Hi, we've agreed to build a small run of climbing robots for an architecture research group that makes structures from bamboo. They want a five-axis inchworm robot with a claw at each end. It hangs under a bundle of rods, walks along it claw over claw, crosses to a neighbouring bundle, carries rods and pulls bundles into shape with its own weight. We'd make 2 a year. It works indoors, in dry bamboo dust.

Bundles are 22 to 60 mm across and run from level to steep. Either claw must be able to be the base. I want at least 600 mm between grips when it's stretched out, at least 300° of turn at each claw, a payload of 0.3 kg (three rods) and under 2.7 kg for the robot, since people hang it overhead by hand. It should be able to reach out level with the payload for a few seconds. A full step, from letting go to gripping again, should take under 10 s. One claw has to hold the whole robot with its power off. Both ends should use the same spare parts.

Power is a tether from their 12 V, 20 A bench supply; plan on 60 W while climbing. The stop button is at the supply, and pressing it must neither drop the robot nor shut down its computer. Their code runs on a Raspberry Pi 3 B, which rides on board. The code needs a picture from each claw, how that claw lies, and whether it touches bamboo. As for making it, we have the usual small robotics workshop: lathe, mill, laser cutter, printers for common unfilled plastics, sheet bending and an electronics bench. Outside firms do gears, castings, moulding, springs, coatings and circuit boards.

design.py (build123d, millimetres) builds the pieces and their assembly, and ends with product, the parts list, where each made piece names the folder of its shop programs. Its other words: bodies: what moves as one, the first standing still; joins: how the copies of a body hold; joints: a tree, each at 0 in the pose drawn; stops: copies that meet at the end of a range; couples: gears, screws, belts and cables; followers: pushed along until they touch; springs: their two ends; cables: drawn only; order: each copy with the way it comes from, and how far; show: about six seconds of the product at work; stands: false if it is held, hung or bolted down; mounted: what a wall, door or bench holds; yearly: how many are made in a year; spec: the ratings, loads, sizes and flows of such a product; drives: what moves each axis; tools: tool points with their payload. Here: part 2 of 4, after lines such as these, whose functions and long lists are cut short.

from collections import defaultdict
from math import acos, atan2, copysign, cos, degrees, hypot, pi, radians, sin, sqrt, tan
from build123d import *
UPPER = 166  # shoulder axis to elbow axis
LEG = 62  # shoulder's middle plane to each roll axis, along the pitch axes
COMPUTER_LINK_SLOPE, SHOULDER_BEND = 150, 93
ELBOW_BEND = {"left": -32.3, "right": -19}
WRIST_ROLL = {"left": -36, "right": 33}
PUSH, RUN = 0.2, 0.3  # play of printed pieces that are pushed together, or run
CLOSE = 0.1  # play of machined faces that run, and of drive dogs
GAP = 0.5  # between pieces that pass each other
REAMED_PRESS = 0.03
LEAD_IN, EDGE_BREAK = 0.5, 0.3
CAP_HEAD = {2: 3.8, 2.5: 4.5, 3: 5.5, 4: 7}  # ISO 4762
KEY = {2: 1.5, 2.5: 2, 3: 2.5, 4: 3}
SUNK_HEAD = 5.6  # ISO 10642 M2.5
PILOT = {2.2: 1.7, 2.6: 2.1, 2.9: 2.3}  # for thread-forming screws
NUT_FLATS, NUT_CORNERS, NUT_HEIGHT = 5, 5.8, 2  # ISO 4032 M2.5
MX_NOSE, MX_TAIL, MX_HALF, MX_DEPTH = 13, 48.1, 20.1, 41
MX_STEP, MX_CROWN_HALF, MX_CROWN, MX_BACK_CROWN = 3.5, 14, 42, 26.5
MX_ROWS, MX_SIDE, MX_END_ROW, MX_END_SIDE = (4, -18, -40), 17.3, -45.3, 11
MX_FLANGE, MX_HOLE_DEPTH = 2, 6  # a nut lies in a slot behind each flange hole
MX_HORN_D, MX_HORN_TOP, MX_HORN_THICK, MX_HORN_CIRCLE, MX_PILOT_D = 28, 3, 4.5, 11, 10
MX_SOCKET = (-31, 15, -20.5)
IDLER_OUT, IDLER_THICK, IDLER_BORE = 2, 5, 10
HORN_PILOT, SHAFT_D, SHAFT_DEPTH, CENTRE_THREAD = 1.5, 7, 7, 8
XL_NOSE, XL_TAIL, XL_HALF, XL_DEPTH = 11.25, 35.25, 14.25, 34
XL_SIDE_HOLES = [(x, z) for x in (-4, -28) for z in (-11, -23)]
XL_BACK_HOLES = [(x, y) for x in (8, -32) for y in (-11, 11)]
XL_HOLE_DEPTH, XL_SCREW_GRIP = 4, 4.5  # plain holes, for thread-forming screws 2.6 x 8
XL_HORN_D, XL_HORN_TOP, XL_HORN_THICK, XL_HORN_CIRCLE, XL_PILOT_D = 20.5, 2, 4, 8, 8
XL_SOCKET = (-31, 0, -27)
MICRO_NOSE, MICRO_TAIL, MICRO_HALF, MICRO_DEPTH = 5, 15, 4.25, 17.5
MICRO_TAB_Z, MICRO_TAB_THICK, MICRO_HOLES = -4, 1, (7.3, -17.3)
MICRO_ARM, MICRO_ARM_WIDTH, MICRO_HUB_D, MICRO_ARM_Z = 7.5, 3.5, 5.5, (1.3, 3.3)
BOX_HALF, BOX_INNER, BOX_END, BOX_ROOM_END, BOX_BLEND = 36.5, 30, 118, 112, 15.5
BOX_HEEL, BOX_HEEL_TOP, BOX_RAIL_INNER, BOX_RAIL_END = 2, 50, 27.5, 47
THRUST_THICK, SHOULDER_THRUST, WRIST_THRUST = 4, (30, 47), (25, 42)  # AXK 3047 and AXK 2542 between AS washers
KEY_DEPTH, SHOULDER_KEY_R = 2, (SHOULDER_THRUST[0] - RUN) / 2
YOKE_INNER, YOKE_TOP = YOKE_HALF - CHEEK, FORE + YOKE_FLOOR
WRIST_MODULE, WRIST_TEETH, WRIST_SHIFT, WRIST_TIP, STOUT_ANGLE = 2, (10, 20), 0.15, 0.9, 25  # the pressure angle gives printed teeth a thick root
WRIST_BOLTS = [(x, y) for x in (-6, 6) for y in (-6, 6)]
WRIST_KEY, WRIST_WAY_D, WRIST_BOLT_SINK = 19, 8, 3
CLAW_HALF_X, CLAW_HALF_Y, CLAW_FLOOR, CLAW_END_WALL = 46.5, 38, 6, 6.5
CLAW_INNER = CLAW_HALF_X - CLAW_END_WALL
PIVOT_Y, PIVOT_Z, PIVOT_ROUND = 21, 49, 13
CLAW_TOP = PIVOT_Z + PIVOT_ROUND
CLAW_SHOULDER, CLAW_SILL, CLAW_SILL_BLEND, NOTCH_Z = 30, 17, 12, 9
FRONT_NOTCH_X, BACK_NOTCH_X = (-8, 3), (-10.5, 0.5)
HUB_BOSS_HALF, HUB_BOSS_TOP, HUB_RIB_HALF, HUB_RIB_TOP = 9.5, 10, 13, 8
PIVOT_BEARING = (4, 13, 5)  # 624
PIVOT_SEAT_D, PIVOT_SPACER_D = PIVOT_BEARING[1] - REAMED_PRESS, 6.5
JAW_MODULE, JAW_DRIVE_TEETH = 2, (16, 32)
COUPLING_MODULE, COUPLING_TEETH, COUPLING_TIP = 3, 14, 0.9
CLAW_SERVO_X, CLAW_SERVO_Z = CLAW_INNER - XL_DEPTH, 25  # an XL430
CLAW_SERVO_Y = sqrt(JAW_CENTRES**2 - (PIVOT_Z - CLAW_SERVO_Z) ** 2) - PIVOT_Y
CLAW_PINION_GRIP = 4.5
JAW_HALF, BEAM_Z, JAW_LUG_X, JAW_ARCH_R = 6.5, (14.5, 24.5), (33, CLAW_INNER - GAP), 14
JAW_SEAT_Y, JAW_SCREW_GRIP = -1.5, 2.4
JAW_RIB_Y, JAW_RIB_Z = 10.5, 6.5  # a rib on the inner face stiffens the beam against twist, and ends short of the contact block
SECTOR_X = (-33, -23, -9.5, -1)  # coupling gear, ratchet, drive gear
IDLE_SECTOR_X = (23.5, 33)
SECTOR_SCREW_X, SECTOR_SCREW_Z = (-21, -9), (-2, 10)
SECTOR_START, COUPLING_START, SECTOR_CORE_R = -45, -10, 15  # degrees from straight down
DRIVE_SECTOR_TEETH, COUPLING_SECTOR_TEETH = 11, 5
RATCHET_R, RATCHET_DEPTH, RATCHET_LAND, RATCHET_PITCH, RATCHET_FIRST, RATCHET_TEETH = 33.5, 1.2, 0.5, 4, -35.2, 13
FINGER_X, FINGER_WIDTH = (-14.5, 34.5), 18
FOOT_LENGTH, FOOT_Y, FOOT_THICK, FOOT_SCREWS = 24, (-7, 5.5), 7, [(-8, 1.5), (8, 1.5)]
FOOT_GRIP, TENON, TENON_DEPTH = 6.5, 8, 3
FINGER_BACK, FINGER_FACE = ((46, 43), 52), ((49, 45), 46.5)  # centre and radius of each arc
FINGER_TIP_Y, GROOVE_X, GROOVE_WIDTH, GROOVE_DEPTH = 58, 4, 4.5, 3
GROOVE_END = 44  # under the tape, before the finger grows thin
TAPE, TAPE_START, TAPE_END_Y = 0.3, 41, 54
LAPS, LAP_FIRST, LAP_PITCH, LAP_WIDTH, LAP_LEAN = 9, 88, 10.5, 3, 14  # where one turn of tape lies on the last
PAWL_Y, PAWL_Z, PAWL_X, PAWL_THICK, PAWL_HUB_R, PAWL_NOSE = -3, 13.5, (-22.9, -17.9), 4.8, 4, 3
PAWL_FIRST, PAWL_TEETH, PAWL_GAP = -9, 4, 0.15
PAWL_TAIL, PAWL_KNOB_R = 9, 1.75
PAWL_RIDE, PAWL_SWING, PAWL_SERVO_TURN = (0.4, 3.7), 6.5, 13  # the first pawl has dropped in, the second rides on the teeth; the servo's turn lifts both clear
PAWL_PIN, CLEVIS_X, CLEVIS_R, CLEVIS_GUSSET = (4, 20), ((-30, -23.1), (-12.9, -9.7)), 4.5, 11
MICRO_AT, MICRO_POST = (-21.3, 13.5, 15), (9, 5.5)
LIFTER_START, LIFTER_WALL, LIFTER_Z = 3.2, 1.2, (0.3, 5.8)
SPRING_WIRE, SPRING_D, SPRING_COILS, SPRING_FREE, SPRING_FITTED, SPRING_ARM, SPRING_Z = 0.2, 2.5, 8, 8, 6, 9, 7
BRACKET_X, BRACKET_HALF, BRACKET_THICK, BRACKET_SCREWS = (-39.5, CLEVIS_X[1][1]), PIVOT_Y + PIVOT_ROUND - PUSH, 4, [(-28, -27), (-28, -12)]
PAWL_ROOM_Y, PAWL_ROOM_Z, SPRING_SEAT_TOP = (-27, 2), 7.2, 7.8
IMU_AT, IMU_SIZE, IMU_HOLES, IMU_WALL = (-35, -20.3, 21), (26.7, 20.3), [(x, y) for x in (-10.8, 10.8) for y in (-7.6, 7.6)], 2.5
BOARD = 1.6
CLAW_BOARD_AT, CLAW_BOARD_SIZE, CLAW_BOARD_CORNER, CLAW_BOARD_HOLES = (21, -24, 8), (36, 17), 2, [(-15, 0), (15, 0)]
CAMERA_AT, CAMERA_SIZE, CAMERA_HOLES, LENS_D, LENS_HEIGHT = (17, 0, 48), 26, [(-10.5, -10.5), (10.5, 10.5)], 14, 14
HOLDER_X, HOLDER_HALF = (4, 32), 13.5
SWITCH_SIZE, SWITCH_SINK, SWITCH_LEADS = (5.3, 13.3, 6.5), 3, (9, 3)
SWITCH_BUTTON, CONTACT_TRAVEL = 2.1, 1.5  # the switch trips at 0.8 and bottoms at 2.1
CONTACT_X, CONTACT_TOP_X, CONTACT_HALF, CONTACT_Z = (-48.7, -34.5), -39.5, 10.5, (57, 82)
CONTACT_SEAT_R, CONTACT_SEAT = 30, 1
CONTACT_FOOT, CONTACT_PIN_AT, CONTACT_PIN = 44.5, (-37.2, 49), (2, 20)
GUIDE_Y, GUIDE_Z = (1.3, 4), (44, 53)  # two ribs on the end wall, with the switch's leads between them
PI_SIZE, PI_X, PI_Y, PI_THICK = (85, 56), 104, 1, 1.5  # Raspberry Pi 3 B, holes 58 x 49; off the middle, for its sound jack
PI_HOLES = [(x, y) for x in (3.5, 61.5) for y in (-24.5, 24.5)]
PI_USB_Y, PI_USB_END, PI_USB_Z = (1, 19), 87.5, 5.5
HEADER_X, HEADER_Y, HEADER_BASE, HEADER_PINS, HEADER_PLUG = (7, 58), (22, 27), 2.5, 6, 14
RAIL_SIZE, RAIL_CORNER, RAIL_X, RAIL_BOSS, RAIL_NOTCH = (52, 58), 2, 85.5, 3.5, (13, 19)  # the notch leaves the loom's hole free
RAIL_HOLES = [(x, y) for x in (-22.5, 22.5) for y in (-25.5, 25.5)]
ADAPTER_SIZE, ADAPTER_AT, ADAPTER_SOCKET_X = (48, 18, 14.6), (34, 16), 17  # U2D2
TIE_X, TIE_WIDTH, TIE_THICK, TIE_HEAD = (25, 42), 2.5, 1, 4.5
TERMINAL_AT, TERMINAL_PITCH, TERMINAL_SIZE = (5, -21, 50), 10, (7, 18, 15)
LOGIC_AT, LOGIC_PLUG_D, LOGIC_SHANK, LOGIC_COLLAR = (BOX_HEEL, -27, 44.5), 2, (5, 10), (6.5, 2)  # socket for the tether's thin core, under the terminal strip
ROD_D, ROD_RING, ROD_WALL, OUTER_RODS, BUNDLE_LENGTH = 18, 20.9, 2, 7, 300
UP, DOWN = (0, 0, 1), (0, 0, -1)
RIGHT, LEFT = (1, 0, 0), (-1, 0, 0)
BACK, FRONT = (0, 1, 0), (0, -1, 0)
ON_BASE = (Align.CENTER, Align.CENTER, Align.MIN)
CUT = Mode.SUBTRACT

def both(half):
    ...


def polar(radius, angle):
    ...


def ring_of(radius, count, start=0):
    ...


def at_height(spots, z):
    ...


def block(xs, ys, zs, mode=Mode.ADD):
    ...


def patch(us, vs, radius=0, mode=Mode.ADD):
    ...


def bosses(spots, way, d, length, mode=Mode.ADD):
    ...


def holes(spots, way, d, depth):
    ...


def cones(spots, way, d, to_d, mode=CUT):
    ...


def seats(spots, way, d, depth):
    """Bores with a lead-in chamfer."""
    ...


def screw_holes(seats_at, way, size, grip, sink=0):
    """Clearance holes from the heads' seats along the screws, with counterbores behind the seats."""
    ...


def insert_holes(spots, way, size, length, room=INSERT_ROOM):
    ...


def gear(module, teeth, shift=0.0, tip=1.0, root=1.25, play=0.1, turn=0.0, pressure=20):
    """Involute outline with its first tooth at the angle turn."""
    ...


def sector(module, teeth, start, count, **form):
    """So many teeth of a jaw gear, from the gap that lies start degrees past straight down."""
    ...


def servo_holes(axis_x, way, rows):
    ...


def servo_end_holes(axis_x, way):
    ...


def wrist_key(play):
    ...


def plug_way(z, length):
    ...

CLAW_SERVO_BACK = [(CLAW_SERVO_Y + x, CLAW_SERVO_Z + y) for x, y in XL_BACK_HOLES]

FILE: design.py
CLAW_SERVO_SIDE = [(CLAW_SERVO_X - z, CLAW_SERVO_Y + x) for x, z in XL_SIDE_HOLES]
CLAW_SERVO_UNDER, CLAW_SERVO_OVER = CLAW_SERVO_SIDE[1::2], CLAW_SERVO_SIDE[2:]
CLAW_SERVO_BED, CLAW_SERVO_TOP = CLAW_SERVO_Z - XL_HALF, CLAW_SERVO_Z + XL_HALF
SWITCH_AT = (-CLAW_INNER - (SWITCH_SIZE[0] + PUSH) / 2, 0, CLAW_TOP - SWITCH_SINK)
BUTTON_TOP = SWITCH_AT[2] + SWITCH_SIZE[2] + SWITCH_BUTTON
CLAW_BOARD_SCREWS = [(CLAW_BOARD_AT[0] + x, CLAW_BOARD_AT[1] + y) for x, y in CLAW_BOARD_HOLES]


def make_claw_housing():
    inner_y = PIVOT_Y + PIVOT_ROUND
    with BuildPart() as housing:
        Box(2 * CLAW_HALF_X, 2 * CLAW_HALF_Y, CLAW_SHOULDER, align=ON_BASE)
        fillet(housing.edges().filter_by(Axis.Z), 2)
        with BuildSketch(Plane.YZ) as end_wall:
            patch(both(inner_y), (CLAW_FLOOR, CLAW_TOP))
            fillet(end_wall.vertices().group_by(Axis.Y)[-1], PIVOT_ROUND)
        extrude(amount=CLAW_HALF_X, both=True)
        block(both(CLAW_INNER), both(inner_y), (CLAW_FLOOR, CLAW_TOP), CUT)
        with BuildSketch(Plane.XZ):
            patch(both(CLAW_INNER), (CLAW_SILL, CLAW_TOP), CLAW_SILL_BLEND)
        extrude(amount=CLAW_HALF_Y, both=True, mode=CUT)
        for span, side in ((FRONT_NOTCH_X, 1), (BACK_NOTCH_X, -1)):  # the back notch clears the pinion
            with BuildSketch(Plane.XZ):
                patch(span, (NOTCH_Z, CLAW_SHOULDER), 1.5)
            extrude(amount=side * CLAW_HALF_Y, mode=CUT)
        # wrist hub: key, cable way, and inserts that the bolts pull against the floor
        with BuildSketch(Plane.XY.offset(CLAW_FLOOR)):
            RectangleRounded(2 * HUB_BOSS_HALF, 2 * HUB_BOSS_HALF, 2)
        extrude(amount=HUB_BOSS_TOP - CLAW_FLOOR)
        block((0, CLAW_INNER), both(HUB_RIB_HALF), (CLAW_FLOOR, HUB_RIB_TOP))  # rib to the servo's wall
        block((CLAW_SERVO_X + 6, CLAW_INNER), (CLAW_SERVO_Y - 32, CLAW_SERVO_Y + 4), (CLAW_FLOOR, CLAW_SERVO_BED))
        extrude(wrist_key(RUN), KEY_DEPTH, mode=CUT)
        seats([(0, 0, HUB_BOSS_TOP)], DOWN, WRIST_WAY_D, HUB_BOSS_TOP)
        plug_way(0, HUB_BOSS_TOP)
        screw_holes(at_height(WRIST_BOLTS, 0), UP, 3, HUB_BOSS_TOP)
        insert_holes(at_height(WRIST_BOLTS, HUB_BOSS_TOP), DOWN, 3, 6, room=0)
        # jaw bearings, each against a shoulder
        for side in (-1, 1):
            mouths = [(side * CLAW_HALF_X, y, PIVOT_Z) for y in both(PIVOT_Y)]
            seats(mouths, (-side, 0, 0), PIVOT_SEAT_D, PIVOT_BEARING[2])
            holes(mouths, (-side, 0, 0), PIVOT_BEARING[1] - 3, CLAW_END_WALL)
        # servo, board, lock bracket and contact switch
        screw_holes([(CLAW_INNER + XL_SCREW_GRIP, y, z) for y, z in CLAW_SERVO_BACK], LEFT, 2.6, XL_SCREW_GRIP, CLAW_END_WALL)
        screw_holes(at_height(CLAW_SERVO_UNDER, CLAW_SERVO_BED - XL_SCREW_GRIP), UP, 2.6, XL_SCREW_GRIP, CLAW_SERVO_BED)
        bosses(at_height(CLAW_BOARD_SCREWS, CLAW_BOARD_AT[2]), DOWN, 5.5, CLAW_BOARD_AT[2] - CLAW_FLOOR)
        holes(at_height(CLAW_BOARD_SCREWS, CLAW_BOARD_AT[2]), DOWN, PILOT[2.2], 5.5)
        insert_holes(at_height(BRACKET_SCREWS, CLAW_FLOOR), DOWN, 2.5, 4)
        pocket = (-CLAW_INNER - SWITCH_SIZE[0] - PUSH, -CLAW_INNER)
        block(pocket, both((SWITCH_SIZE[1] + PUSH) / 2), (SWITCH_AT[2], CLAW_TOP), CUT)
        block(pocket, both(SWITCH_LEADS[0] / 2), (SWITCH_AT[2] - SWITCH_LEADS[1], CLAW_TOP), CUT)
        with BuildSketch(Plane.XZ.offset(GUIDE_Y[0])) as rib:  # guides the contact block; the slot's upper end stops it
            (x, z), front = CONTACT_PIN_AT, CONTACT_X[1]
            Polygon((-CLAW_INNER, GUIDE_Z[0] - front - CLAW_INNER), (front, GUIDE_Z[0]), (front, GUIDE_Z[1]), (-CLAW_INNER, GUIDE_Z[1]), align=None)
            with Locations((x, z - (CONTACT_TRAVEL + GAP + RUN) / 2)):
                SlotCenterToCenter(CONTACT_TRAVEL + GAP, CONTACT_PIN[0] + RUN, rotation=90, mode=CUT)
        mirror(extrude(rib.sketch, GUIDE_Y[1] - GUIDE_Y[0], dir=FRONT), about=Plane.XZ)
    return housing.part


def jaw_blank(arch_x, pocket_x, foot_x, rib_x):
    """Beam, rib, lugs and arch, with a pocket behind the plate that carries the toothed sector."""
    with BuildSketch(Plane.XY.offset(BEAM_Z[0])) as beam:
        RectangleRounded(2 * CLAW_HALF_X, 2 * JAW_HALF, 2)
    extrude(beam.sketch, BEAM_Z[1] - BEAM_Z[0])
    with BuildSketch(Plane.YZ) as lug:
        Circle(JAW_HALF)
        patch(both(JAW_HALF), (0, BEAM_Z[0]))
        patch((-JAW_HALF, JAW_SEAT_Y), (-JAW_HALF, 0))
    extrude(lug.sketch, JAW_LUG_X[1], both=True)
    block(rib_x, (JAW_HALF, JAW_RIB_Y), (JAW_RIB_Z, BEAM_Z[1]))
    with BuildSketch(Plane.XZ) as arch:
        patch(arch_x, (-2 * JAW_ARCH_R, BEAM_Z[0]), JAW_ARCH_R)
    extrude(arch.sketch, JAW_RIB_Y, both=True, mode=CUT)
    block(pocket_x, (JAW_SEAT_Y, JAW_RIB_Y), (-JAW_HALF, BEAM_Z[0]), CUT)
    block(foot_x, (JAW_SEAT_Y, JAW_RIB_Y), (-JAW_HALF, JAW_RIB_Z), CUT)  # the arch ends blunt beside the pocket
    for side in (-1, 1):
        insert_holes([(side * JAW_LUG_X[1], 0, 0)], (-side, 0, 0), 4, 6)
    screw_holes([(x + dx, y, BEAM_Z[1] - FOOT_GRIP) for x in FINGER_X for dx, y in FOOT_SCREWS], UP, 3, FOOT_GRIP, BEAM_Z[1] + JAW_HALF)
    with Locations(*[(x, 0, BEAM_Z[1]) for x in FINGER_X]):
        Box(TENON + PUSH, TENON + PUSH, 2 * (TENON_DEPTH + RUN), mode=CUT)


def sector_screws(xs, y):
    return [(x, y, z) for x in xs for z in SECTOR_SCREW_Z]


IDLE_SCREW_X = (sum(IDLE_SECTOR_X) / 2,)


def make_driven_jaw():
    edge = SECTOR_X[3] + PUSH
    with BuildPart() as jaw:
        jaw_blank((edge, JAW_LUG_X[0]), (SECTOR_X[0] - PUSH, edge), (edge, edge + JAW_ARCH_R), (-JAW_LUG_X[0], JAW_LUG_X[1]))
        screw_holes(sector_screws(SECTOR_SCREW_X, JAW_SEAT_Y - JAW_SCREW_GRIP), BACK, 2.5, JAW_SCREW_GRIP, JAW_HALF)
    return jaw.part


def make_following_jaw():
    edge = IDLE_SECTOR_X[0] - 1
    with BuildPart() as jaw:
        jaw_blank((-JAW_LUG_X[0], edge), (edge, IDLE_SECTOR_X[1] + PUSH), (edge - JAW_ARCH_R, edge), (-JAW_LUG_X[1], JAW_LUG_X[0]))
        screw_holes(sector_screws(IDLE_SCREW_X, JAW_SEAT_Y - JAW_SCREW_GRIP), BACK, 2.5, JAW_SCREW_GRIP, JAW_HALF)
    return jaw.part


def sector_seat(span, screw_xs):
    """The core of a sector, cut to lie in the corner between the jaw's plate and its beam."""
    low, top = -JAW_HALF - PUSH, BEAM_Z[0] - PUSH
    with BuildSketch(Plane.YZ.offset(span[0])) as core:
        Circle(SECTOR_CORE_R)
        patch((JAW_SEAT_Y, JAW_HALF), (0, top))
    extrude(core.sketch, span[1] - span[0])
    with BuildSketch(Plane.YZ.offset(span[0])) as seat:
        far = polar(2 * RATCHET_R, SECTOR_START - 90)
        Polygon((JAW_SEAT_Y, low), (JAW_SEAT_Y, top), (JAW_HALF, top), (JAW_HALF, RATCHET_R), (far[0], RATCHET_R), far, (low, low), align=None)
    extrude(seat.sketch, span[1] - span[0], dir=RIGHT, mode=CUT)
    insert_holes(sector_screws(screw_xs, JAW_SEAT_Y), BACK, 2.5, 6)


def coupling_gear(span, start):
    teeth = sector(COUPLING_MODULE, COUPLING_TEETH, start, COUPLING_SECTOR_TEETH, tip=COUPLING_TIP, root=1.1, pressure=STOUT_ANGLE)
    extrude(Plane.YZ.offset(span[0]) * teeth, span[1] - span[0], dir=RIGHT)


def ratchet_teeth(first, count, lift=0.0):
    """Corners of a row of ratchet teeth, whose steep faces stand at first degrees past straight down and on from there."""
    land, root = degrees(RATCHET_LAND / RATCHET_R), RATCHET_R - RATCHET_DEPTH
    tooth = ((root, land - RATCHET_PITCH), (RATCHET_R, -land), (RATCHET_R, 0), (root, 0))
    return [polar(r + lift, first + RATCHET_PITCH * k + angle - 90) for k in range(count) for r, angle in tooth]


def make_drive_sector():
    with BuildPart() as piece:
        coupling_gear(SECTOR_X[:2], COUPLING_START)
        with BuildSketch(Plane.YZ.offset(SECTOR_X[1])):
            Polygon((0, 0), polar(RATCHET_R - RATCHET_DEPTH, SECTOR_START - 90), *ratchet_teeth(RATCHET_FIRST, RATCHET_TEETH), polar(SECTOR_CORE_R, -45), align=None)
        extrude(amount=SECTOR_X[2] - SECTOR_X[1], dir=RIGHT)
        extrude(Plane.YZ.offset(SECTOR_X[2]) * sector(JAW_MODULE, JAW_DRIVE_TEETH[1], SECTOR_START, DRIVE_SECTOR_TEETH), SECTOR_X[3] - SECTOR_X[2], dir=RIGHT)
        sector_seat((SECTOR_X[0], SECTOR_X[3]), SECTOR_SCREW_X)
        block(SECTOR_X[:2], (-SECTOR_CORE_R, -JAW_HALF), both(SECTOR_CORE_R), CUT)
    return piece.part


def make_idle_sector():
    with BuildPart() as piece:
        coupling_gear(IDLE_SECTOR_X, COUPLING_START + 180 / COUPLING_TEETH)
        sector_seat(IDLE_SECTOR_X, IDLE_SCREW_X)
        block(IDLE_SECTOR_X, (-SECTOR_CORE_R, -JAW_HALF), both(SECTOR_CORE_R), CUT)
    return piece.part


def make_claw_pinion():
    horn_x = CLAW_SERVO_X - XL_HORN_TOP
    start, top = horn_x - SECTOR_X[3], horn_x - SECTOR_X[2] - GAP
    with BuildPart() as pinion:
        Cylinder(XL_HORN_D / 2 + 1, start, align=ON_BASE)
        extrude(Plane.XY.offset(start) * gear(JAW_MODULE, JAW_DRIVE_TEETH[0], tip=0.95, play=0.15), top - start)
        seats([(0, 0, 0)], UP, XL_PILOT_D + PUSH, HORN_PILOT + PUSH)
        screw_holes(at_height(ring_of(XL_HORN_CIRCLE, 4), CLAW_PINION_GRIP), DOWN, 2, CLAW_PINION_GRIP, top)
    return pinion.part


def crescent(grow, start_z, end_y, lap=0):
    """A finger's side: what lies between the arcs of its back and its face."""
    with BuildSketch() as side:
        with Locations(FINGER_BACK[0]):
            Circle(FINGER_BACK[1] + grow + lap)
        with Locations(FINGER_FACE[0]):
            Circle(FINGER_FACE[1] - grow, mode=CUT)
        patch((-FINGER_TIP_Y, end_y), (start_z, 2 * FINGER_TIP_Y), mode=Mode.INTERSECT)
    return Plane.YZ * side.sketch


def make_finger():
    root = BEAM_Z[1] + FOOT_THICK
    with BuildPart() as finger:
        extrude(crescent(0, root, FINGER_TIP_Y), FINGER_WIDTH / 2, both=True)
        fillet(finger.edges().filter_by(Axis.X).group_by(Axis.Y)[-1], 1)
        for x in both(GROOVE_X):  # two grooves leave three ribs on the back
            with BuildSketch(Plane.YZ.offset(x)):
                patch((-FINGER_TIP_Y, FINGER_BACK[0][0]), (root, GROOVE_END))
                with Locations(FINGER_BACK[0]):
                    Circle(FINGER_BACK[1] - GROOVE_DEPTH, mode=CUT)
            extrude(amount=GROOVE_WIDTH / 2, both=True, mode=CUT)
        with BuildSketch(Plane.XY.offset(BEAM_Z[1])):
            patch(both(FOOT_LENGTH / 2), FOOT_Y, 2)
        extrude(amount=FOOT_THICK)
        with Locations((0, 0, BEAM_Z[1] - TENON_DEPTH)):
            Box(TENON, TENON, TENON_DEPTH, align=ON_BASE)
        chamfer(finger.edges().group_by(Axis.Z)[0], LEAD_IN)
        insert_holes(at_height(FOOT_SCREWS, BEAM_Z[1]), UP, 3, 6, room=0)
    return finger.part


def make_finger_tape():
    with BuildPart() as tape:
        with Locations(Plane.YZ.location * Pos(*FINGER_BACK[0])):
            with PolarLocations(FINGER_BACK[1], LAPS, LAP_FIRST, LAPS * LAP_PITCH):
                Box(2 * FINGER_WIDTH, LAP_WIDTH, 2 * FINGER_WIDTH, rotation=(LAP_LEAN, 0, 0))
        extrude(crescent(0, TAPE_START, TAPE_END_Y, lap=2 * TAPE), FINGER_WIDTH / 2 + 2 * TAPE, both=True, mode=Mode.INTERSECT)
        extrude(crescent(TAPE, TAPE_START, TAPE_END_Y), FINGER_WIDTH / 2 + TAPE, both=True)
        extrude(crescent(0, BEAM_Z[1], FINGER_TIP_Y), FINGER_WIDTH / 2, both=True, mode=CUT)
    return tape.part


PAWL_BORE, PAWL_PIN_SEAT_D = PAWL_PIN[0] + CLOSE, PAWL_PIN[0] - REAMED_PRESS
PAWL_SPRINGS = [(x + PAWL_THICK / 2, PAWL_Y - SPRING_ARM, SPRING_Z) for x in PAWL_X]
LIFTER_WIDTH = MICRO_ARM_WIDTH + 2 * LIFTER_WALL


def pawl(stagger, ride):
    """Origin on its pivot. The pivot lies below the line of thrust, so the load draws the teeth in; the servo lifts the tail."""
    first = PAWL_FIRST + stagger + degrees(PAWL_GAP / RATCHET_R)
    teeth = ratchet_teeth(first, PAWL_TEETH + 1, lift=PAWL_GAP)[2:-1]
    back = [polar(RATCHET_R + GAP, angle - 90) for angle in (10, 15, 20)]
    edge = [(y - PIVOT_Y - PAWL_Y, z + PIVOT_Z - PAWL_Z) for y, z in teeth + back]
    knob = MICRO_AT[2] - PAWL_Z + LIFTER_WIDTH / 2 + PAWL_KNOB_R
    with BuildPart() as piece:
        with BuildSketch(Plane.YZ):
            Circle(PAWL_HUB_R)
            Polygon(*edge[::-1], (edge[0][0], edge[0][1] - PAWL_NOSE), (edge[0][0] + 2 * PAWL_NOSE, -PAWL_HUB_R), (0, -PAWL_HUB_R), (0, PAWL_HUB_R - GAP), align=None)
            Polygon((-1, PAWL_HUB_R - GAP), (PAWL_HUB_R - 1, 0), (PAWL_TAIL - 3, knob - 1), (PAWL_TAIL, knob - 1), (PAWL_TAIL - GAP, knob + PAWL_KNOB_R - CLOSE), align=None)
            with Locations((PAWL_TAIL, knob)):
                Circle(PAWL_KNOB_R)
            Circle(PAWL_BORE / 2, mode=CUT)
        extrude(amount=PAWL_THICK, dir=RIGHT)
        holes([(PAWL_THICK / 2, -SPRING_ARM, SPRING_Z + SPRING_FITTED - PAWL_Z + SPRING_ARM * sin(radians(ride)))], DOWN, SPRING_D + 2 * PUSH, SPRING_FITTED)
    return piece.part


def make_long_pawl():
    return pawl(0, PAWL_RIDE[0])


def make_short_pawl():
    return pawl(RATCHET_PITCH / 2, PAWL_RIDE[1])


def make_pawl_lifter():
    """Goes over the servo's horn, and is wide enough for both pawls' tails."""
    with BuildPart() as lifter:
        for z, width, mode in ((LIFTER_Z, LIFTER_WIDTH, Mode.ADD), ((MICRO_ARM_Z[0] - CLOSE / 2, MICRO_ARM_Z[1] + CLOSE / 2), MICRO_ARM_WIDTH + CLOSE, CUT)):
            with BuildSketch(Plane.XY.offset(z[0])):
                patch((LIFTER_START, MICRO_ARM), both(width / 2))
                with Locations((MICRO_ARM, 0)):
                    Circle(width / 2)
            extrude(amount=z[1] - z[0], mode=mode)
    return lifter.part


def make_pawl_spring():
    return tube(SPRING_D - 2 * SPRING_WIRE, SPRING_D, SPRING_FITTED)


MICRO_SCREWS = [(MICRO_AT[1] - x, MICRO_AT[2]) for x in MICRO_HOLES]
IMU_POSTS = [(IMU_AT[1] + y, IMU_AT[2] + z) for y, z in IMU_HOLES]
IMU_SCREWS = IMU_POSTS[:2]  # the outer pair, clear of the sector and the clevis


def make_lock_bracket():
    """Lies between the housing's side walls, which take the pawls' thrust. A clevis holds their pin at both ends."""
    top, tab_x = CLAW_FLOOR + BRACKET_THICK, MICRO_AT[0] + MICRO_TAB_Z - MICRO_TAB_THICK
    nose, tail = MICRO_AT[1] - MICRO_NOSE - PUSH, MICRO_AT[1] + MICRO_TAIL + PUSH
    with BuildPart() as bracket:
        with BuildSketch(Plane.XY.offset(CLAW_FLOOR)):
            patch(BRACKET_X, both(BRACKET_HALF), 2)
        extrude(amount=BRACKET_THICK)
        block((CLEVIS_X[0][1], CLEVIS_X[1][0]), PAWL_ROOM_Y, (PAWL_ROOM_Z, top), CUT)  # room for the lifted pawls
        block((CLEVIS_X[0][1], CLEVIS_X[1][0]), (PAWL_Y - SPRING_ARM - SPRING_D, PAWL_ROOM_Y[1]), (CLAW_FLOOR, SPRING_SEAT_TOP))
        holes(PAWL_SPRINGS, UP, SPRING_D + 2 * PUSH, BRACKET_THICK)
        for (start, end), heel in zip(CLEVIS_X, (CLEVIS_R, CLEVIS_GUSSET)):
            with BuildSketch(Plane.YZ.offset(start)):
                Polygon((PAWL_Y - heel, top), (PAWL_Y + CLEVIS_R, top), (PAWL_Y + CLEVIS_R, PAWL_Z), (PAWL_Y - CLEVIS_R, PAWL_Z), align=None)
                with Locations((PAWL_Y, PAWL_Z)):
                    Circle(CLEVIS_R)
                    Circle(PAWL_PIN_SEAT_D / 2, mode=CUT)
            extrude(amount=end - start, dir=RIGHT)
        for span in ((nose - MICRO_POST[1], nose), (tail, BRACKET_HALF)):
            block((tab_x - MICRO_POST[0], tab_x), span, (top, MICRO_AT[2] + MICRO_HALF))
        holes([(tab_x, y, z) for y, z in MICRO_SCREWS], LEFT, PILOT[2.2], 7)
        block((BRACKET_X[0], BRACKET_X[0] + IMU_WALL), (2 - BRACKET_HALF, IMU_AT[1] + IMU_SIZE[0] / 2), (top, IMU_AT[2] + IMU_SIZE[1] / 2))
        bosses([(IMU_AT[0], y, z) for y, z in IMU_POSTS], LEFT, 5, IMU_AT[0] - BRACKET_X[0])
        holes([(IMU_AT[0], y, z) for y, z in IMU_SCREWS], LEFT, PILOT[2.2], IMU_AT[0] - BRACKET_X[0])
        screw_holes(at_height(BRACKET_SCREWS, top), DOWN, 2.5, BRACKET_THICK)
    return bracket.part


CAMERA_SCREWS = [(CAMERA_AT[0] + x, CAMERA_AT[1] + y) for x, y in CAMERA_HOLES]


def make_camera_holder():
    top = CLAW_SERVO_TOP + XL_SCREW_GRIP
    with BuildPart() as holder:
        with BuildSketch(Plane.XY.offset(CLAW_SERVO_TOP)):
            patch(HOLDER_X, both(HOLDER_HALF), 2)
        extrude(amount=CAMERA_AT[2] - CLAW_SERVO_TOP)
        block(HOLDER_X, both(HOLDER_HALF - 2), (top, CAMERA_AT[2]), CUT)
        holes([(CAMERA_AT[0], -HOLDER_HALF, CAMERA_AT[2])], BACK, 9, 2 * HOLDER_HALF)
        bosses(at_height(CAMERA_SCREWS, CAMERA_AT[2]), DOWN, 5, CAMERA_AT[2] - top)
        holes(at_height(CAMERA_SCREWS, CAMERA_AT[2]), DOWN, PILOT[2.2], 6.5)
        screw_holes(at_height(CLAW_SERVO_OVER, top), DOWN, 2.6, XL_SCREW_GRIP)
    return holder.part


def make_contact_block():
    """Rides on the end wall and presses the switch when the bamboo meets it."""
    with BuildPart() as piece:
        with BuildSketch(Plane.XZ):
            Polygon((CONTACT_X[0], CONTACT_FOOT), (CONTACT_X[1], CONTACT_FOOT), (CONTACT_X[1], BUTTON_TOP), (CONTACT_TOP_X, CONTACT_Z[1]), (CONTACT_X[0], CONTACT_Z[1]), align=None)
        extrude(amount=CONTACT_HALF, both=True)
        block((CONTACT_X[0], -CLAW_INNER), both(CONTACT_HALF), (CONTACT_FOOT, CONTACT_Z[0]), CUT)
        block((-CLAW_HALF_X - PUSH, -CLAW_INNER + PUSH), both(CONTACT_HALF), (CONTACT_FOOT, CLAW_TOP + CONTACT_TRAVEL), CUT)
        block((-CLAW_HALF_X - PUSH, -CLAW_INNER + PUSH), both(SWITCH_SIZE[1] / 2 + PUSH), (CLAW_TOP, BUTTON_TOP), CUT)
        fillet([e for e in piece.edges().filter_by(Axis.X) if abs(e.center().Z - CONTACT_Z[0]) < 0.01], 4)
        for side in (-1, 1):  # room for the shut jaws
            block((-CLAW_HALF_X - PUSH, CONTACT_X[1]), (side * (CONTACT_HALF - 1), side * CONTACT_HALF), (BUTTON_TOP, CONTACT_Z[1]), CUT)
        holes([(CONTACT_X[0], 0, CONTACT_Z[1] - CONTACT_SEAT + CONTACT_SEAT_R)], RIGHT, 2 * CONTACT_SEAT_R, CONTACT_X[1] - CONTACT_X[0])  # shallow seat for the rods
        block((-CLAW_INNER, CONTACT_X[1]), both(GUIDE_Y[1] + PUSH), (CONTACT_FOOT, SWITCH_AT[2] + CONTACT_TRAVEL), CUT)  # forks over the ribs and the switch's leads
        holes([(CONTACT_PIN_AT[0], -CONTACT_HALF, CONTACT_PIN_AT[1])], BACK, CONTACT_PIN[0], 2 * CONTACT_HALF)
    return piece.part


def make_power_rail():
    with BuildPart() as board:
        with BuildSketch() as outline:
            Rectangle(*RAIL_SIZE)
            patch((RAIL_NOTCH[0], RAIL_SIZE[0]), both(RAIL_NOTCH[1] / 2), mode=CUT)
            fillet(outline.vertices(), RAIL_CORNER)
            with Locations(*RAIL_HOLES):
                Circle(1.35, mode=CUT)
        extrude(amount=BOARD)
    return board.part


def make_claw_board():
    with BuildPart() as board:
        with BuildSketch():
            RectangleRounded(*CLAW_BOARD_SIZE, CLAW_BOARD_CORNER)
            with Locations(*CLAW_BOARD_HOLES):
                Circle(1.25, mode=CUT)
        extrude(amount=BOARD)
    return board.part


# ---- Bought units
MX_HOLES = servo_holes(0, 1, MX_ROWS) + servo_end_holes(0, 1)


def nut_seat(spot, z, way):
    """Behind the flange at the height z; its x points out of the nut's slot."""
    out = LEFT if spot[0] == MX_END_ROW else (0, copysign(1, spot[1]), 0)
    return Plane((*spot, z + way[2] * MX_FLANGE), x_dir=out, z_dir=way).location

def make_mx64_case():
    with BuildPart() as case:
        block((-MX_TAIL, MX_NOSE), both(MX_HALF), (MX_STEP - MX_DEPTH, -MX_STEP))
        chamfer(case.edges().filter_by(Axis.Z).group_by(Axis.X)[-1], 4)
        for tail, z in ((MX_CROWN, -MX_STEP), (MX_BACK_CROWN, -MX_DEPTH)):
            with BuildSketch(Plane.XY.offset(z)):
                patch((-tail, MX_NOSE), both(MX_CROWN_HALF), 1.5)
            extrude(amount=MX_STEP)
        x, y, z = MX_SOCKET
        for side in (-1, 1):  # waist between the flanges, with a bus socket on each side
            block((-MX_TAIL, MX_NOSE), (side * (MX_HALF - 0.7), side * MX_HALF), (7 - MX_DEPTH, -7), CUT)
            block((-MX_TAIL, x + 6), (side * y, side * MX_HALF), (z - 8, z + 8), CUT)
        holes([(0, 0, 0)], DOWN, MX_HORN_D + 0.6, MX_HORN_THICK - MX_HORN_TOP + RUN)
        holes([(0, 0, 0)], DOWN, SHAFT_D + 0.1, SHAFT_DEPTH + 0.05)
        holes([(0, 0, -MX_DEPTH)], UP, MX_HORN_D + 0.6, IDLER_THICK - IDLER_OUT + RUN)
        bosses([(0, 0, -MX_DEPTH - IDLER_OUT + GAP)], UP, IDLER_BORE - 0.05, IDLER_THICK)
        for z, way in ((-MX_STEP, DOWN), (MX_STEP - MX_DEPTH, UP)):
            holes(at_height(MX_HOLES, z), way, 2.7, MX_HOLE_DEPTH)
            with Locations(*[nut_seat(spot, z, way) * Pos(GAP, 0, 0) for spot in MX_HOLES]):
                Box(NUT_CORNERS + 2 * GAP + CLOSE, NUT_FLATS + CLOSE, NUT_HEIGHT + CLOSE, align=ON_BASE, mode=CUT)
    return case.part


def horn(d, top, thick, circle, count, thread, pilot):
    with BuildPart() as piece:
        bosses([(0, 0, top)], DOWN, d, thick)
        bosses([(0, 0, top)], UP, pilot, HORN_PILOT)
        bosses([(0, 0, 0)], DOWN, SHAFT_D, SHAFT_DEPTH)
        holes(at_height(ring_of(circle, count), top), DOWN, thread, thick)
        holes([(0, 0, top + HORN_PILOT)], DOWN, 3, CENTRE_THREAD)
    return piece.part


def make_mx64_horn():
    return horn(MX_HORN_D, MX_HORN_TOP, MX_HORN_THICK, MX_HORN_CIRCLE, 8, 2.5, MX_PILOT_D)


def make_xl430_horn():
    return horn(XL_HORN_D, XL_HORN_TOP, XL_HORN_THICK, XL_HORN_CIRCLE, 4, 2, XL_PILOT_D)


def make_idler():
    with BuildPart() as idler:
        Cylinder(MX_HORN_D / 2, IDLER_THICK, align=ON_BASE)
        holes([(0, 0, 0)], UP, IDLER_BORE, IDLER_THICK)
        holes(at_height(ring_of(MX_HORN_CIRCLE, 8), 0), UP, 2.5, IDLER_THICK)
    return idler.part


def make_xl430_case():
    with BuildPart() as case:
        block((-XL_TAIL, XL_NOSE), both(XL_HALF), (-XL_DEPTH, 0))
        chamfer(case.edges().filter_by(Axis.Z), 2)
        for z in (-4, 4 - XL_DEPTH):  # seams of the three shells
            with BuildSketch(Plane.XY.offset(z)):
                patch((-XL_TAIL, XL_NOSE), both(XL_HALF))
                patch((0.4 - XL_TAIL, XL_NOSE - 0.4), both(XL_HALF - 0.4), 4, CUT)
            extrude(amount=0.2, both=True, mode=CUT)
        holes([(0, 0, 0)], DOWN, XL_HORN_D + 0.4, XL_HORN_THICK - XL_HORN_TOP + RUN)
        holes([(0, 0, 0)], DOWN, SHAFT_D + 0.1, SHAFT_DEPTH + 0.05)
        for side in (-1, 1):
            holes([(x, side * XL_HALF, z) for x, z in XL_SIDE_HOLES], (0, -side, 0), PILOT[2.6], XL_HOLE_DEPTH)
        holes(at_height(XL_BACK_HOLES, -XL_DEPTH), UP, PILOT[2.6], XL_HOLE_DEPTH)
        holes(at_height(XL_BACK_HOLES, 0), DOWN, 4.2, 2)  # the case's own screws
        bosses(at_height(XL_BACK_HOLES, -2), UP, 3.6, 1.4)
        with Locations(*at_height(XL_BACK_HOLES, -0.6)):
            for size in ((2, 0.5, 1.4), (0.5, 2, 1.4)):
                Box(*size, mode=CUT)
        x, y, z = XL_SOCKET
        block((-XL_TAIL, x), both(8), (z - 2.5, z + 2.5), CUT)  # two bus sockets
    return case.part


def make_micro_case():
    with BuildPart() as case:
        block((-MICRO_TAIL, MICRO_NOSE), both(MICRO_HALF), (-MICRO_DEPTH, 0))
        block((MICRO_HOLES[1] - 2.2, MICRO_HOLES[0] + 2.2), both(MICRO_HALF), (MICRO_TAB_Z - MICRO_TAB_THICK, MICRO_TAB_Z))
        holes([(x, 0, MICRO_TAB_Z) for x in MICRO_HOLES], DOWN, 2.3, MICRO_TAB_THICK)
        holes([(0, 0, 0)], DOWN, 4.1, 4.05)
    return case.part


def make_micro_horn():
    with BuildPart() as piece:
        with BuildSketch(Plane.XY.offset(MICRO_ARM_Z[0])):
            with Locations((MICRO_ARM / 2, 0)):
                SlotCenterToCenter(MICRO_ARM, MICRO_ARM_WIDTH)
            Circle(MICRO_HUB_D / 2)
        extrude(amount=MICRO_ARM_Z[1] - MICRO_ARM_Z[0])
        bosses([(0, 0, -4)], UP, 4, 4 + MICRO_ARM_Z[0])
        bosses([(0, 0, MICRO_ARM_Z[1])], UP, 3.5, 1)  # head of the horn's own screw
    return piece.part


def tube(bore, outside, length):
    with BuildPart() as piece:
        Cylinder(outside / 2, length, align=ON_BASE)
        holes([(0, 0, 0)], UP, bore, length)
    return piece.part


def thrust_race(bore, outside):
    """One washer with the needle cage; the other washer is a piece of its own."""
    with BuildPart() as race:
        Cylinder(outside / 2, 1, align=ON_BASE)
        bosses([(0, 0, 1)], UP, outside - 1, THRUST_THICK - 2)
        holes([(0, 0, 0)], UP, bore, THRUST_THICK)
    return race.part


def make_pivot_outer_ring():
    with BuildPart() as ring:
        Cylinder(PIVOT_BEARING[1] / 2, PIVOT_BEARING[2], align=ON_BASE)
        chamfer(ring.edges().filter_by(GeomType.CIRCLE), 0.3)
        holes([(0, 0, 0)], UP, 7.2, PIVOT_BEARING[2])
    return ring.part


def header_pins(mode=Mode.ADD):
    with Locations(*[(sum(HEADER_X) / 2, sum(HEADER_Y) / 2 + y, PI_THICK + HEADER_BASE) for y in both(1.27)]):
        Box(48.9, 0.64, HEADER_PINS, align=ON_BASE, mode=mode)


def make_computer():
    """Raspberry Pi 3 B: origin under the middle of the short edge that has no sockets."""
    with BuildPart() as pi_board:
        with BuildSketch():
            patch((0, PI_SIZE[0]), both(PI_SIZE[1] / 2), 3)
            with Locations(*PI_HOLES):
                Circle(1.375, mode=CUT)
        extrude(amount=PI_THICK)
        block(HEADER_X, HEADER_Y, (PI_THICK, PI_THICK + HEADER_BASE))
        header_pins()
        block((20, 34), (-4, 10), (PI_THICK, PI_THICK + 1.5))  # processor
        block((24.5, 39.5), (-29, -17.5), (PI_THICK, PI_THICK + 6))  # HDMI
        block((6.8, 14.4), (-29, -23), (PI_THICK, PI_THICK + 3))  # supply
        block((50, 57), (-28, -15.5), (PI_THICK, PI_THICK + 6))  # sound jack and its barrel
        bosses([(53.5, -28, PI_THICK + 3)], FRONT, 6, 2.5)
    return pi_board.part


def make_header_plug():
    """One way is blanked and its pin clipped, so that it goes on in one place only."""
    with BuildPart() as plug:
        block(HEADER_X, HEADER_Y, (PI_THICK + HEADER_BASE, PI_THICK + HEADER_BASE + HEADER_PLUG))
        header_pins(CUT)
    return plug.part


def make_computer_sockets():
    with BuildPart() as sockets:
        for y in PI_USB_Y:
            block((PI_USB_END - 17, PI_USB_END), (y - 7, y + 7), (PI_THICK, PI_THICK + 15.5))
            for z in (PI_USB_Z, PI_USB_Z + 8):
                block((PI_USB_END - 9, PI_USB_END), (y - 6, y + 6), (z - 2.23, z + 2.23), CUT)
        block((PI_USB_END - 21, PI_USB_END), (-25.75, -9.75), (PI_THICK, PI_THICK + 13.5))  # Ethernet
        block((PI_USB_END - 17, PI_USB_END - 12), (-10, PI_USB_Y[1]), (PI_THICK, PI_THICK + 0.5))  # common shield
    return sockets.part


USB_PLUG = 30


def make_usb_plug():
    with BuildPart() as plug:
        with BuildSketch():
            RectangleRounded(7.5, 14.5, 2)
        extrude(amount=USB_PLUG - 7)
        bosses([(0, 0, 0)], UP, 5.5, USB_PLUG)
        block(both(2.25), both(6), (-9, 0))
    return plug.part


def make_bus_adapter():
    with BuildPart() as adapter:
        Box(*ADAPTER_SIZE, align=ON_BASE)
        fillet(adapter.edges().filter_by(Axis.Z), 3)
        block((ADAPTER_SOCKET_X - 5, ADAPTER_SOCKET_X + 5), (-ADAPTER_SIZE[1] / 2, 4 - ADAPTER_SIZE[1] / 2), (6, 11), CUT)  # bus socket
        block((-ADAPTER_SIZE[0] / 2, 4 - ADAPTER_SIZE[0] / 2), both(4), (6, 9), CUT)  # USB socket
    return adapter.part


def make_cable_tie():
    """Drawn tight round the bus adapter and the link's floor."""
    half, top = ADAPTER_SIZE[1] / 2, ADAPTER_SIZE[2]
    with BuildPart() as tie:
        with BuildSketch(Plane.YZ):
            patch(both(half + TIE_THICK), (-MX_STEP - TIE_THICK, top + TIE_THICK), TIE_THICK)
            patch(both(half), (-MX_STEP, top), mode=CUT)
        extrude(amount=TIE_WIDTH / 2, both=True)
        block(both(TIE_HEAD / 2), (-half - 3.5, -half), (top - TIE_HEAD - 2, top - 2))
    return tie.part


TERMINAL_WEB, TERMINAL_WAY = 6, 4


def make_terminal_pole(solid=False):
    length, height = TERMINAL_SIZE[1:]
    screws = [(0, y, height - 2) for y in both(length / 2 - 3.5)]
    with BuildPart() as pole:
        bosses([(0, 1 - length / 2, TERMINAL_WAY)], BACK, 4.6, length - 2)
        bosses(screws, DOWN, 4, height - 2 - TERMINAL_WAY)
        if not solid:
            holes([(0, -length / 2, TERMINAL_WAY)], BACK, 3, length)
            for _, y, z in screws:
                block(both(2), (y - 0.3, y + 0.3), (z - 1, z), CUT)
    return pole.part


def make_terminal_strip():
    poles = [(x, 0) for x in both(TERMINAL_PITCH / 2)]
    width, length, height = TERMINAL_SIZE
    with BuildPart() as strip:
        Box(TERMINAL_PITCH, length / 2, TERMINAL_WEB, align=ON_BASE)
        with Locations(*poles):
            Box(width, length, TERMINAL_WEB + 2, align=ON_BASE)
        with Locations(*[(x, y) for x, _ in poles for y in both(length / 2 - 3.5)]):
            Box(width, 7, height, align=ON_BASE)
            with Locations((0, 0, height - 4)):
                Cylinder(2, 4, align=ON_BASE, mode=CUT)
        holes([(x, -length / 2, TERMINAL_WAY) for x, _ in poles], BACK, 3.5, length)
        for x, _ in poles:
            add(make_terminal_pole(solid=True).moved(Pos(x, 0, 0)), mode=CUT)
        holes([(0, 0, 0)], UP, 3.2, TERMINAL_WEB)
        holes([(0, 0, TERMINAL_WEB)], UP, 6, height)
    return strip.part


def make_logic_socket():
    """Takes a standard 2 mm laboratory plug; its lead is soldered on before it goes in."""
    with BuildPart() as socket:
        bosses([(0, 0, 0)], UP, *LOGIC_COLLAR)
        bosses([(0, 0, 0)], DOWN, *LOGIC_SHANK)
        chamfer(socket.edges().sort_by(Axis.Z)[0], LEAD_IN)
        holes([(0, 0, LOGIC_COLLAR[1])], DOWN, LOGIC_PLUG_D, LOGIC_SHANK[1])
    return socket.part


def make_camera():
    with BuildPart() as camera:
        Box(CAMERA_SIZE, CAMERA_SIZE, BOARD, align=ON_BASE)
        block(both(7), both(7), (BOARD, BOARD + 5))
        bosses([(0, 0, BOARD)], UP, LENS_D - 2, LENS_HEIGHT)
        bosses([(0, 0, BOARD + LENS_HEIGHT)], DOWN, LENS_D, 4)
        cones([(0, 0, BOARD + LENS_HEIGHT)], DOWN, 9, 6)
        block((-12, -8), both(4), (-3.5, 0))  # USB lead's socket
        holes(at_height(CAMERA_HOLES, 0), UP, 2.4, BOARD)
    return camera.part


def make_imu():
    with BuildPart() as imu:
        with BuildSketch():
            RectangleRounded(*IMU_SIZE, 2.5)
            with Locations(*IMU_HOLES):
                Circle(1.25, mode=CUT)
        extrude(amount=BOARD)
        block(both(1.9), both(2.6), (BOARD, BOARD + 1.2))
        block((IMU_SIZE[0] / 2 - 4.3, IMU_SIZE[0] / 2), both(3), (BOARD, BOARD + 2.9))  # its socket opens sideways
    return imu.part


def make_switch():
    with BuildPart() as switch:
        Box(*SWITCH_SIZE, align=ON_BASE)
        block(both(1.5), both(0.7), (SWITCH_SIZE[2] - 4, SWITCH_SIZE[2]), CUT)
    return switch.part


def make_switch_button():
    with BuildPart() as button:
        block(both(1.45), both(0.65), (SWITCH_SIZE[2] - 1.5, SWITCH_SIZE[2] + SWITCH_BUTTON))
    return button.part


RODS = ring_of(ROD_RING, OUTER_RODS, -90)


def make_bamboo_bundle():
    with BuildPart() as bundle:
        with BuildSketch(Plane.YZ):
            for spots, d in ((RODS, ROD_D), ([(0, 0)], 2 * ROD_RING - ROD_D + PUSH)):
                with Locations(*spots):
                    Circle(d / 2)
                    Circle(d / 2 - ROD_WALL, mode=CUT)
        extrude(amount=BUNDLE_LENGTH / 2, both=True)
    return bundle.part


def shank(d, length):
    with BuildPart(mode=Mode.PRIVATE) as piece:
        bosses([(0, 0, 0)], DOWN, d, length)
        chamfer(piece.edges().group_by(Axis.Z)[0], 0.12 * d)
    return piece.part


def hex_socket(z, flats, depth):
    with BuildSketch(Plane.XY.offset(z)) as socket:
        RegularPolygon(flats / 2, 6, major_radius=False)
    extrude(socket.sketch, -depth, mode=CUT)


def cap_screw(d, length):
    with BuildPart() as screw:
        Cylinder(CAP_HEAD[d] / 2, d, align=ON_BASE)
        chamfer(screw.edges().group_by(Axis.Z)[-1], d / 10)
        add(shank(d, length))
        hex_socket(d, KEY[d], 0.55 * d)
    return screw.part


def sunk_screw(length, head=SUNK_HEAD, slotted=False):
    with BuildPart() as screw:
        add(shank(2.5, length))
        cones([(0, 0, 0)], DOWN, head, 2.5, Mode.ADD)
        block(both(head / 2), both(0.3), (-0.6, 0), CUT) if slotted else hex_socket(0, 1.5, 1.1)
    return screw.part


def pan_screw(d, length, head, height, pointed=False):
    with BuildPart() as screw:
        Cylinder(head / 2, height, align=ON_BASE)
        fillet(screw.edges().group_by(Axis.Z)[-1], height / 2)
        if pointed:
            bosses([(0, 0, 0)], DOWN, d, length - 0.8 * d)
            with Locations((0, 0, -length)):
                Cone(0.1 * d, d / 2, 0.8 * d, align=ON_BASE)
        else:
            add(shank(d, length))
        for span in ((head / 4, 0.3), (0.3, head / 4)):
            block(both(span[0]), both(span[1]), (height / 2, height), CUT)
    return screw.part


def spring_pin(d, bore, length):
    with BuildPart() as pin:
        Cylinder(d / 2, length, align=ON_BASE)
        chamfer(pin.edges().group_by(Axis.Z)[0], (d - bore) / 4)
        holes([(0, 0, 0)], UP, bore, length)
        block((0, d), both(d / 20), (0, length), CUT)
    return pin.part


def insert(d, length):
    with BuildPart() as piece:
        bosses([(0, 0, 0)], DOWN, d + 1, length)
        holes([(0, 0, 0)], DOWN, d, length)
    return piece.part


def dowel(d, length):
    with BuildPart() as pin:
        Cylinder(d / 2, length, align=ON_BASE)
        chamfer(pin.edges().filter_by(GeomType.CIRCLE), d / 10)
    return pin.part


def make_nut():
    with BuildPart() as nut:
        with BuildSketch():
            RegularPolygon(NUT_FLATS / 2, 6, major_radius=False)
            Circle(1.25, mode=CUT)
        extrude(amount=NUT_HEIGHT)
    return nut.part


# ---- Where every copy stands, what it moves with, and the order of assembly
places, bodies = defaultdict(list), defaultdict(list)
joins, joints, couples, drives, stops, followers, springs, cables = [], [], [], [], [], [], [], []


def point(frame, at=(0, 0, 0)):
    return [round(v, 4) for v in (frame * Pos(*at)).position]


def heading(frame, way):
    return [round(v, 6) for v in (frame * Pos(*way)).position - frame.position]


def facing(frame, at, z_dir, x_dir=None):
    return frame * Plane(at, x_dir=x_dir, z_dir=z_dir).location


def copy(piece, body, place):
    places[piece].append(place)
    name = f"{piece}-{len(places[piece])}"
    bodies[body].append(name)
    return name


def put(names, frame=None, way=UP, travel=40):
    names = [names] if isinstance(names, str) else list(names)
    return {"put": names, "from": heading(frame, way), "travel": travel} if frame else {"put": names}


def lead_in(name, frame, *moves):
    return {"put": [name], "path": [heading(frame, move) for move in moves]}


def fit(piece, body, frame, spots, out, travel=40, into=None):
    """Copies that go in against the direction out, pressed into a piece if one is named."""
    names = [copy(piece, body, facing(frame, spot, out)) for spot in spots]
    joins.extend([name, into, "press"] for name in names if into)  # the knurled inserts are melted in with a hot tip
    return put(names, frame, out, travel)


def hinge(name, on, moves, frame, axis, span=None, angle=0, **words):
    joint = {"name": name, "type": "hinge", "on": on, "moves": moves, "at": point(frame), "axis": heading(frame, axis), **words}
    if span:
        joint["range"] = [round(end - angle, 2) for end in span]
    joints.append(joint)


def drive(joint, case, output, stall, rpm, ratio):
    """A fifth of the stall torque is what a hobby bus servo gives for good."""
    # Ratings are the servo's times the ratio, before the tenth or so that the added stage loses
    drives.append({"joint": joint, "by": [case, output], "rated": round(stall * ratio / 5, 3), "peak": stall * ratio, "speed": rpm * 6 / ratio, "brake": False})


def meshed(turn, toward, teeth, other_teeth):
    """The angle of a gear that lies in the direction toward from its mate, which stands at the angle turn."""
    return toward + 180 + 180 / other_teeth - (turn - toward) * teeth / other_teeth


MX_RATING, XL_RATING, MICRO_RATING = (6.0, 63), (1.5, 61), (0.07, 100)  # stall in N m, rpm
DRIVE_LINK_SLOPE = COMPUTER_LINK_SLOPE + SHOULDER_BEND - 180
SHOULDER_HEIGHT = -BOX_HALF * cos(radians(COMPUTER_LINK_SLOPE)) - BOX_HEEL * sin(radians(COMPUTER_LINK_SLOPE))  # the lug's heel is the lowest point
LINK_BODY = {"left": "computer link", "right": "drive link"}
LINK, YOKE, CLAW = {}, {}, {}
for side, slope, outward in (("left", COMPUTER_LINK_SLOPE, FRONT), ("right", DRIVE_LINK_SLOPE, BACK)):
    LINK[side] = Plane((0, 0, SHOULDER_HEIGHT), x_dir=(cos(radians(slope)), 0, sin(radians(slope))), z_dir=outward).location
    YOKE[side] = facing(LINK[side] * Pos(UPPER, 0, LEG) * Rot(0, 0, ELBOW_BEND[side]), (0, 0, 0), RIGHT, UP)
    CLAW[side] = YOKE[side] * Pos(0, 0, YOKE_TOP + THRUST_THICK) * Rot(0, 0, 180 + WRIST_ROLL[side])


def thrust_bearing(size, race_body, washer_body, frame):
    return [copy(f"{size} thrust race", race_body, frame), copy(f"{size} thrust washer", washer_body, frame * Pos(0, 0, THRUST_THICK - 1))]


def servo_with_nuts(body, rotor, servo, shaft, front, back):
    """An MX-64, with nuts pushed into the slots behind those holes of its front and back flanges that are used."""
    case, output, nuts = copy("MX64 servo", body, servo), copy("MX64 horn", rotor, shaft), defaultdict(list)
    for spots, z, way in ((front, -MX_STEP, DOWN), (back, MX_STEP - MX_DEPTH, UP)):
        for spot in spots:
            seat = servo * nut_seat(spot, z, way)
            nuts[tuple(heading(seat, RIGHT))].append(copy("Nut M2.5", body, seat))
    steps = [put([case, output]), *({"put": names, "from": list(out), "travel": 10} for out, names in nuts.items())]
    return case, output, {"group": case, "steps": steps}


def jaw_group(piece, sector_piece, screw_xs, body, frame):
    jaw, toothed = copy(piece, body, frame), copy(sector_piece, body, frame)
    steps = [put(jaw)]
    steps += [fit("Insert M4", body, frame, [(way * JAW_LUG_X[1], 0, 0)], (way, 0, 0), 10, jaw) for way in (-1, 1)]
    for x in FINGER_X:
        at = frame * Pos(x, 0, 0)
        finger, tape = copy("Finger", body, at), copy("Finger tape", body, at)
        joins.append([tape, finger, "glue"])
        steps += [{"group": finger, "steps": [put(finger), fit("Insert M3", body, at, at_height(FOOT_SCREWS, BEAM_Z[1]), DOWN, 10, finger), {"put": [tape], "in_place": "wound"}]},
                  put("@" + finger, at), fit("Screw M3x12", body, at, at_height(FOOT_SCREWS, BEAM_Z[1] - FOOT_GRIP), DOWN)]
    steps += [{"group": toothed, "steps": [put(toothed), fit("Insert M2.5 long", body, frame, sector_screws(screw_xs, JAW_SEAT_Y), FRONT, 10, toothed)]},
              put("@" + toothed, frame, BACK), fit("Screw M2.5x8", body, frame, sector_screws(screw_xs, JAW_SEAT_Y - JAW_SCREW_GRIP), FRONT)]
    return {"group": body, "steps": steps}, toothed
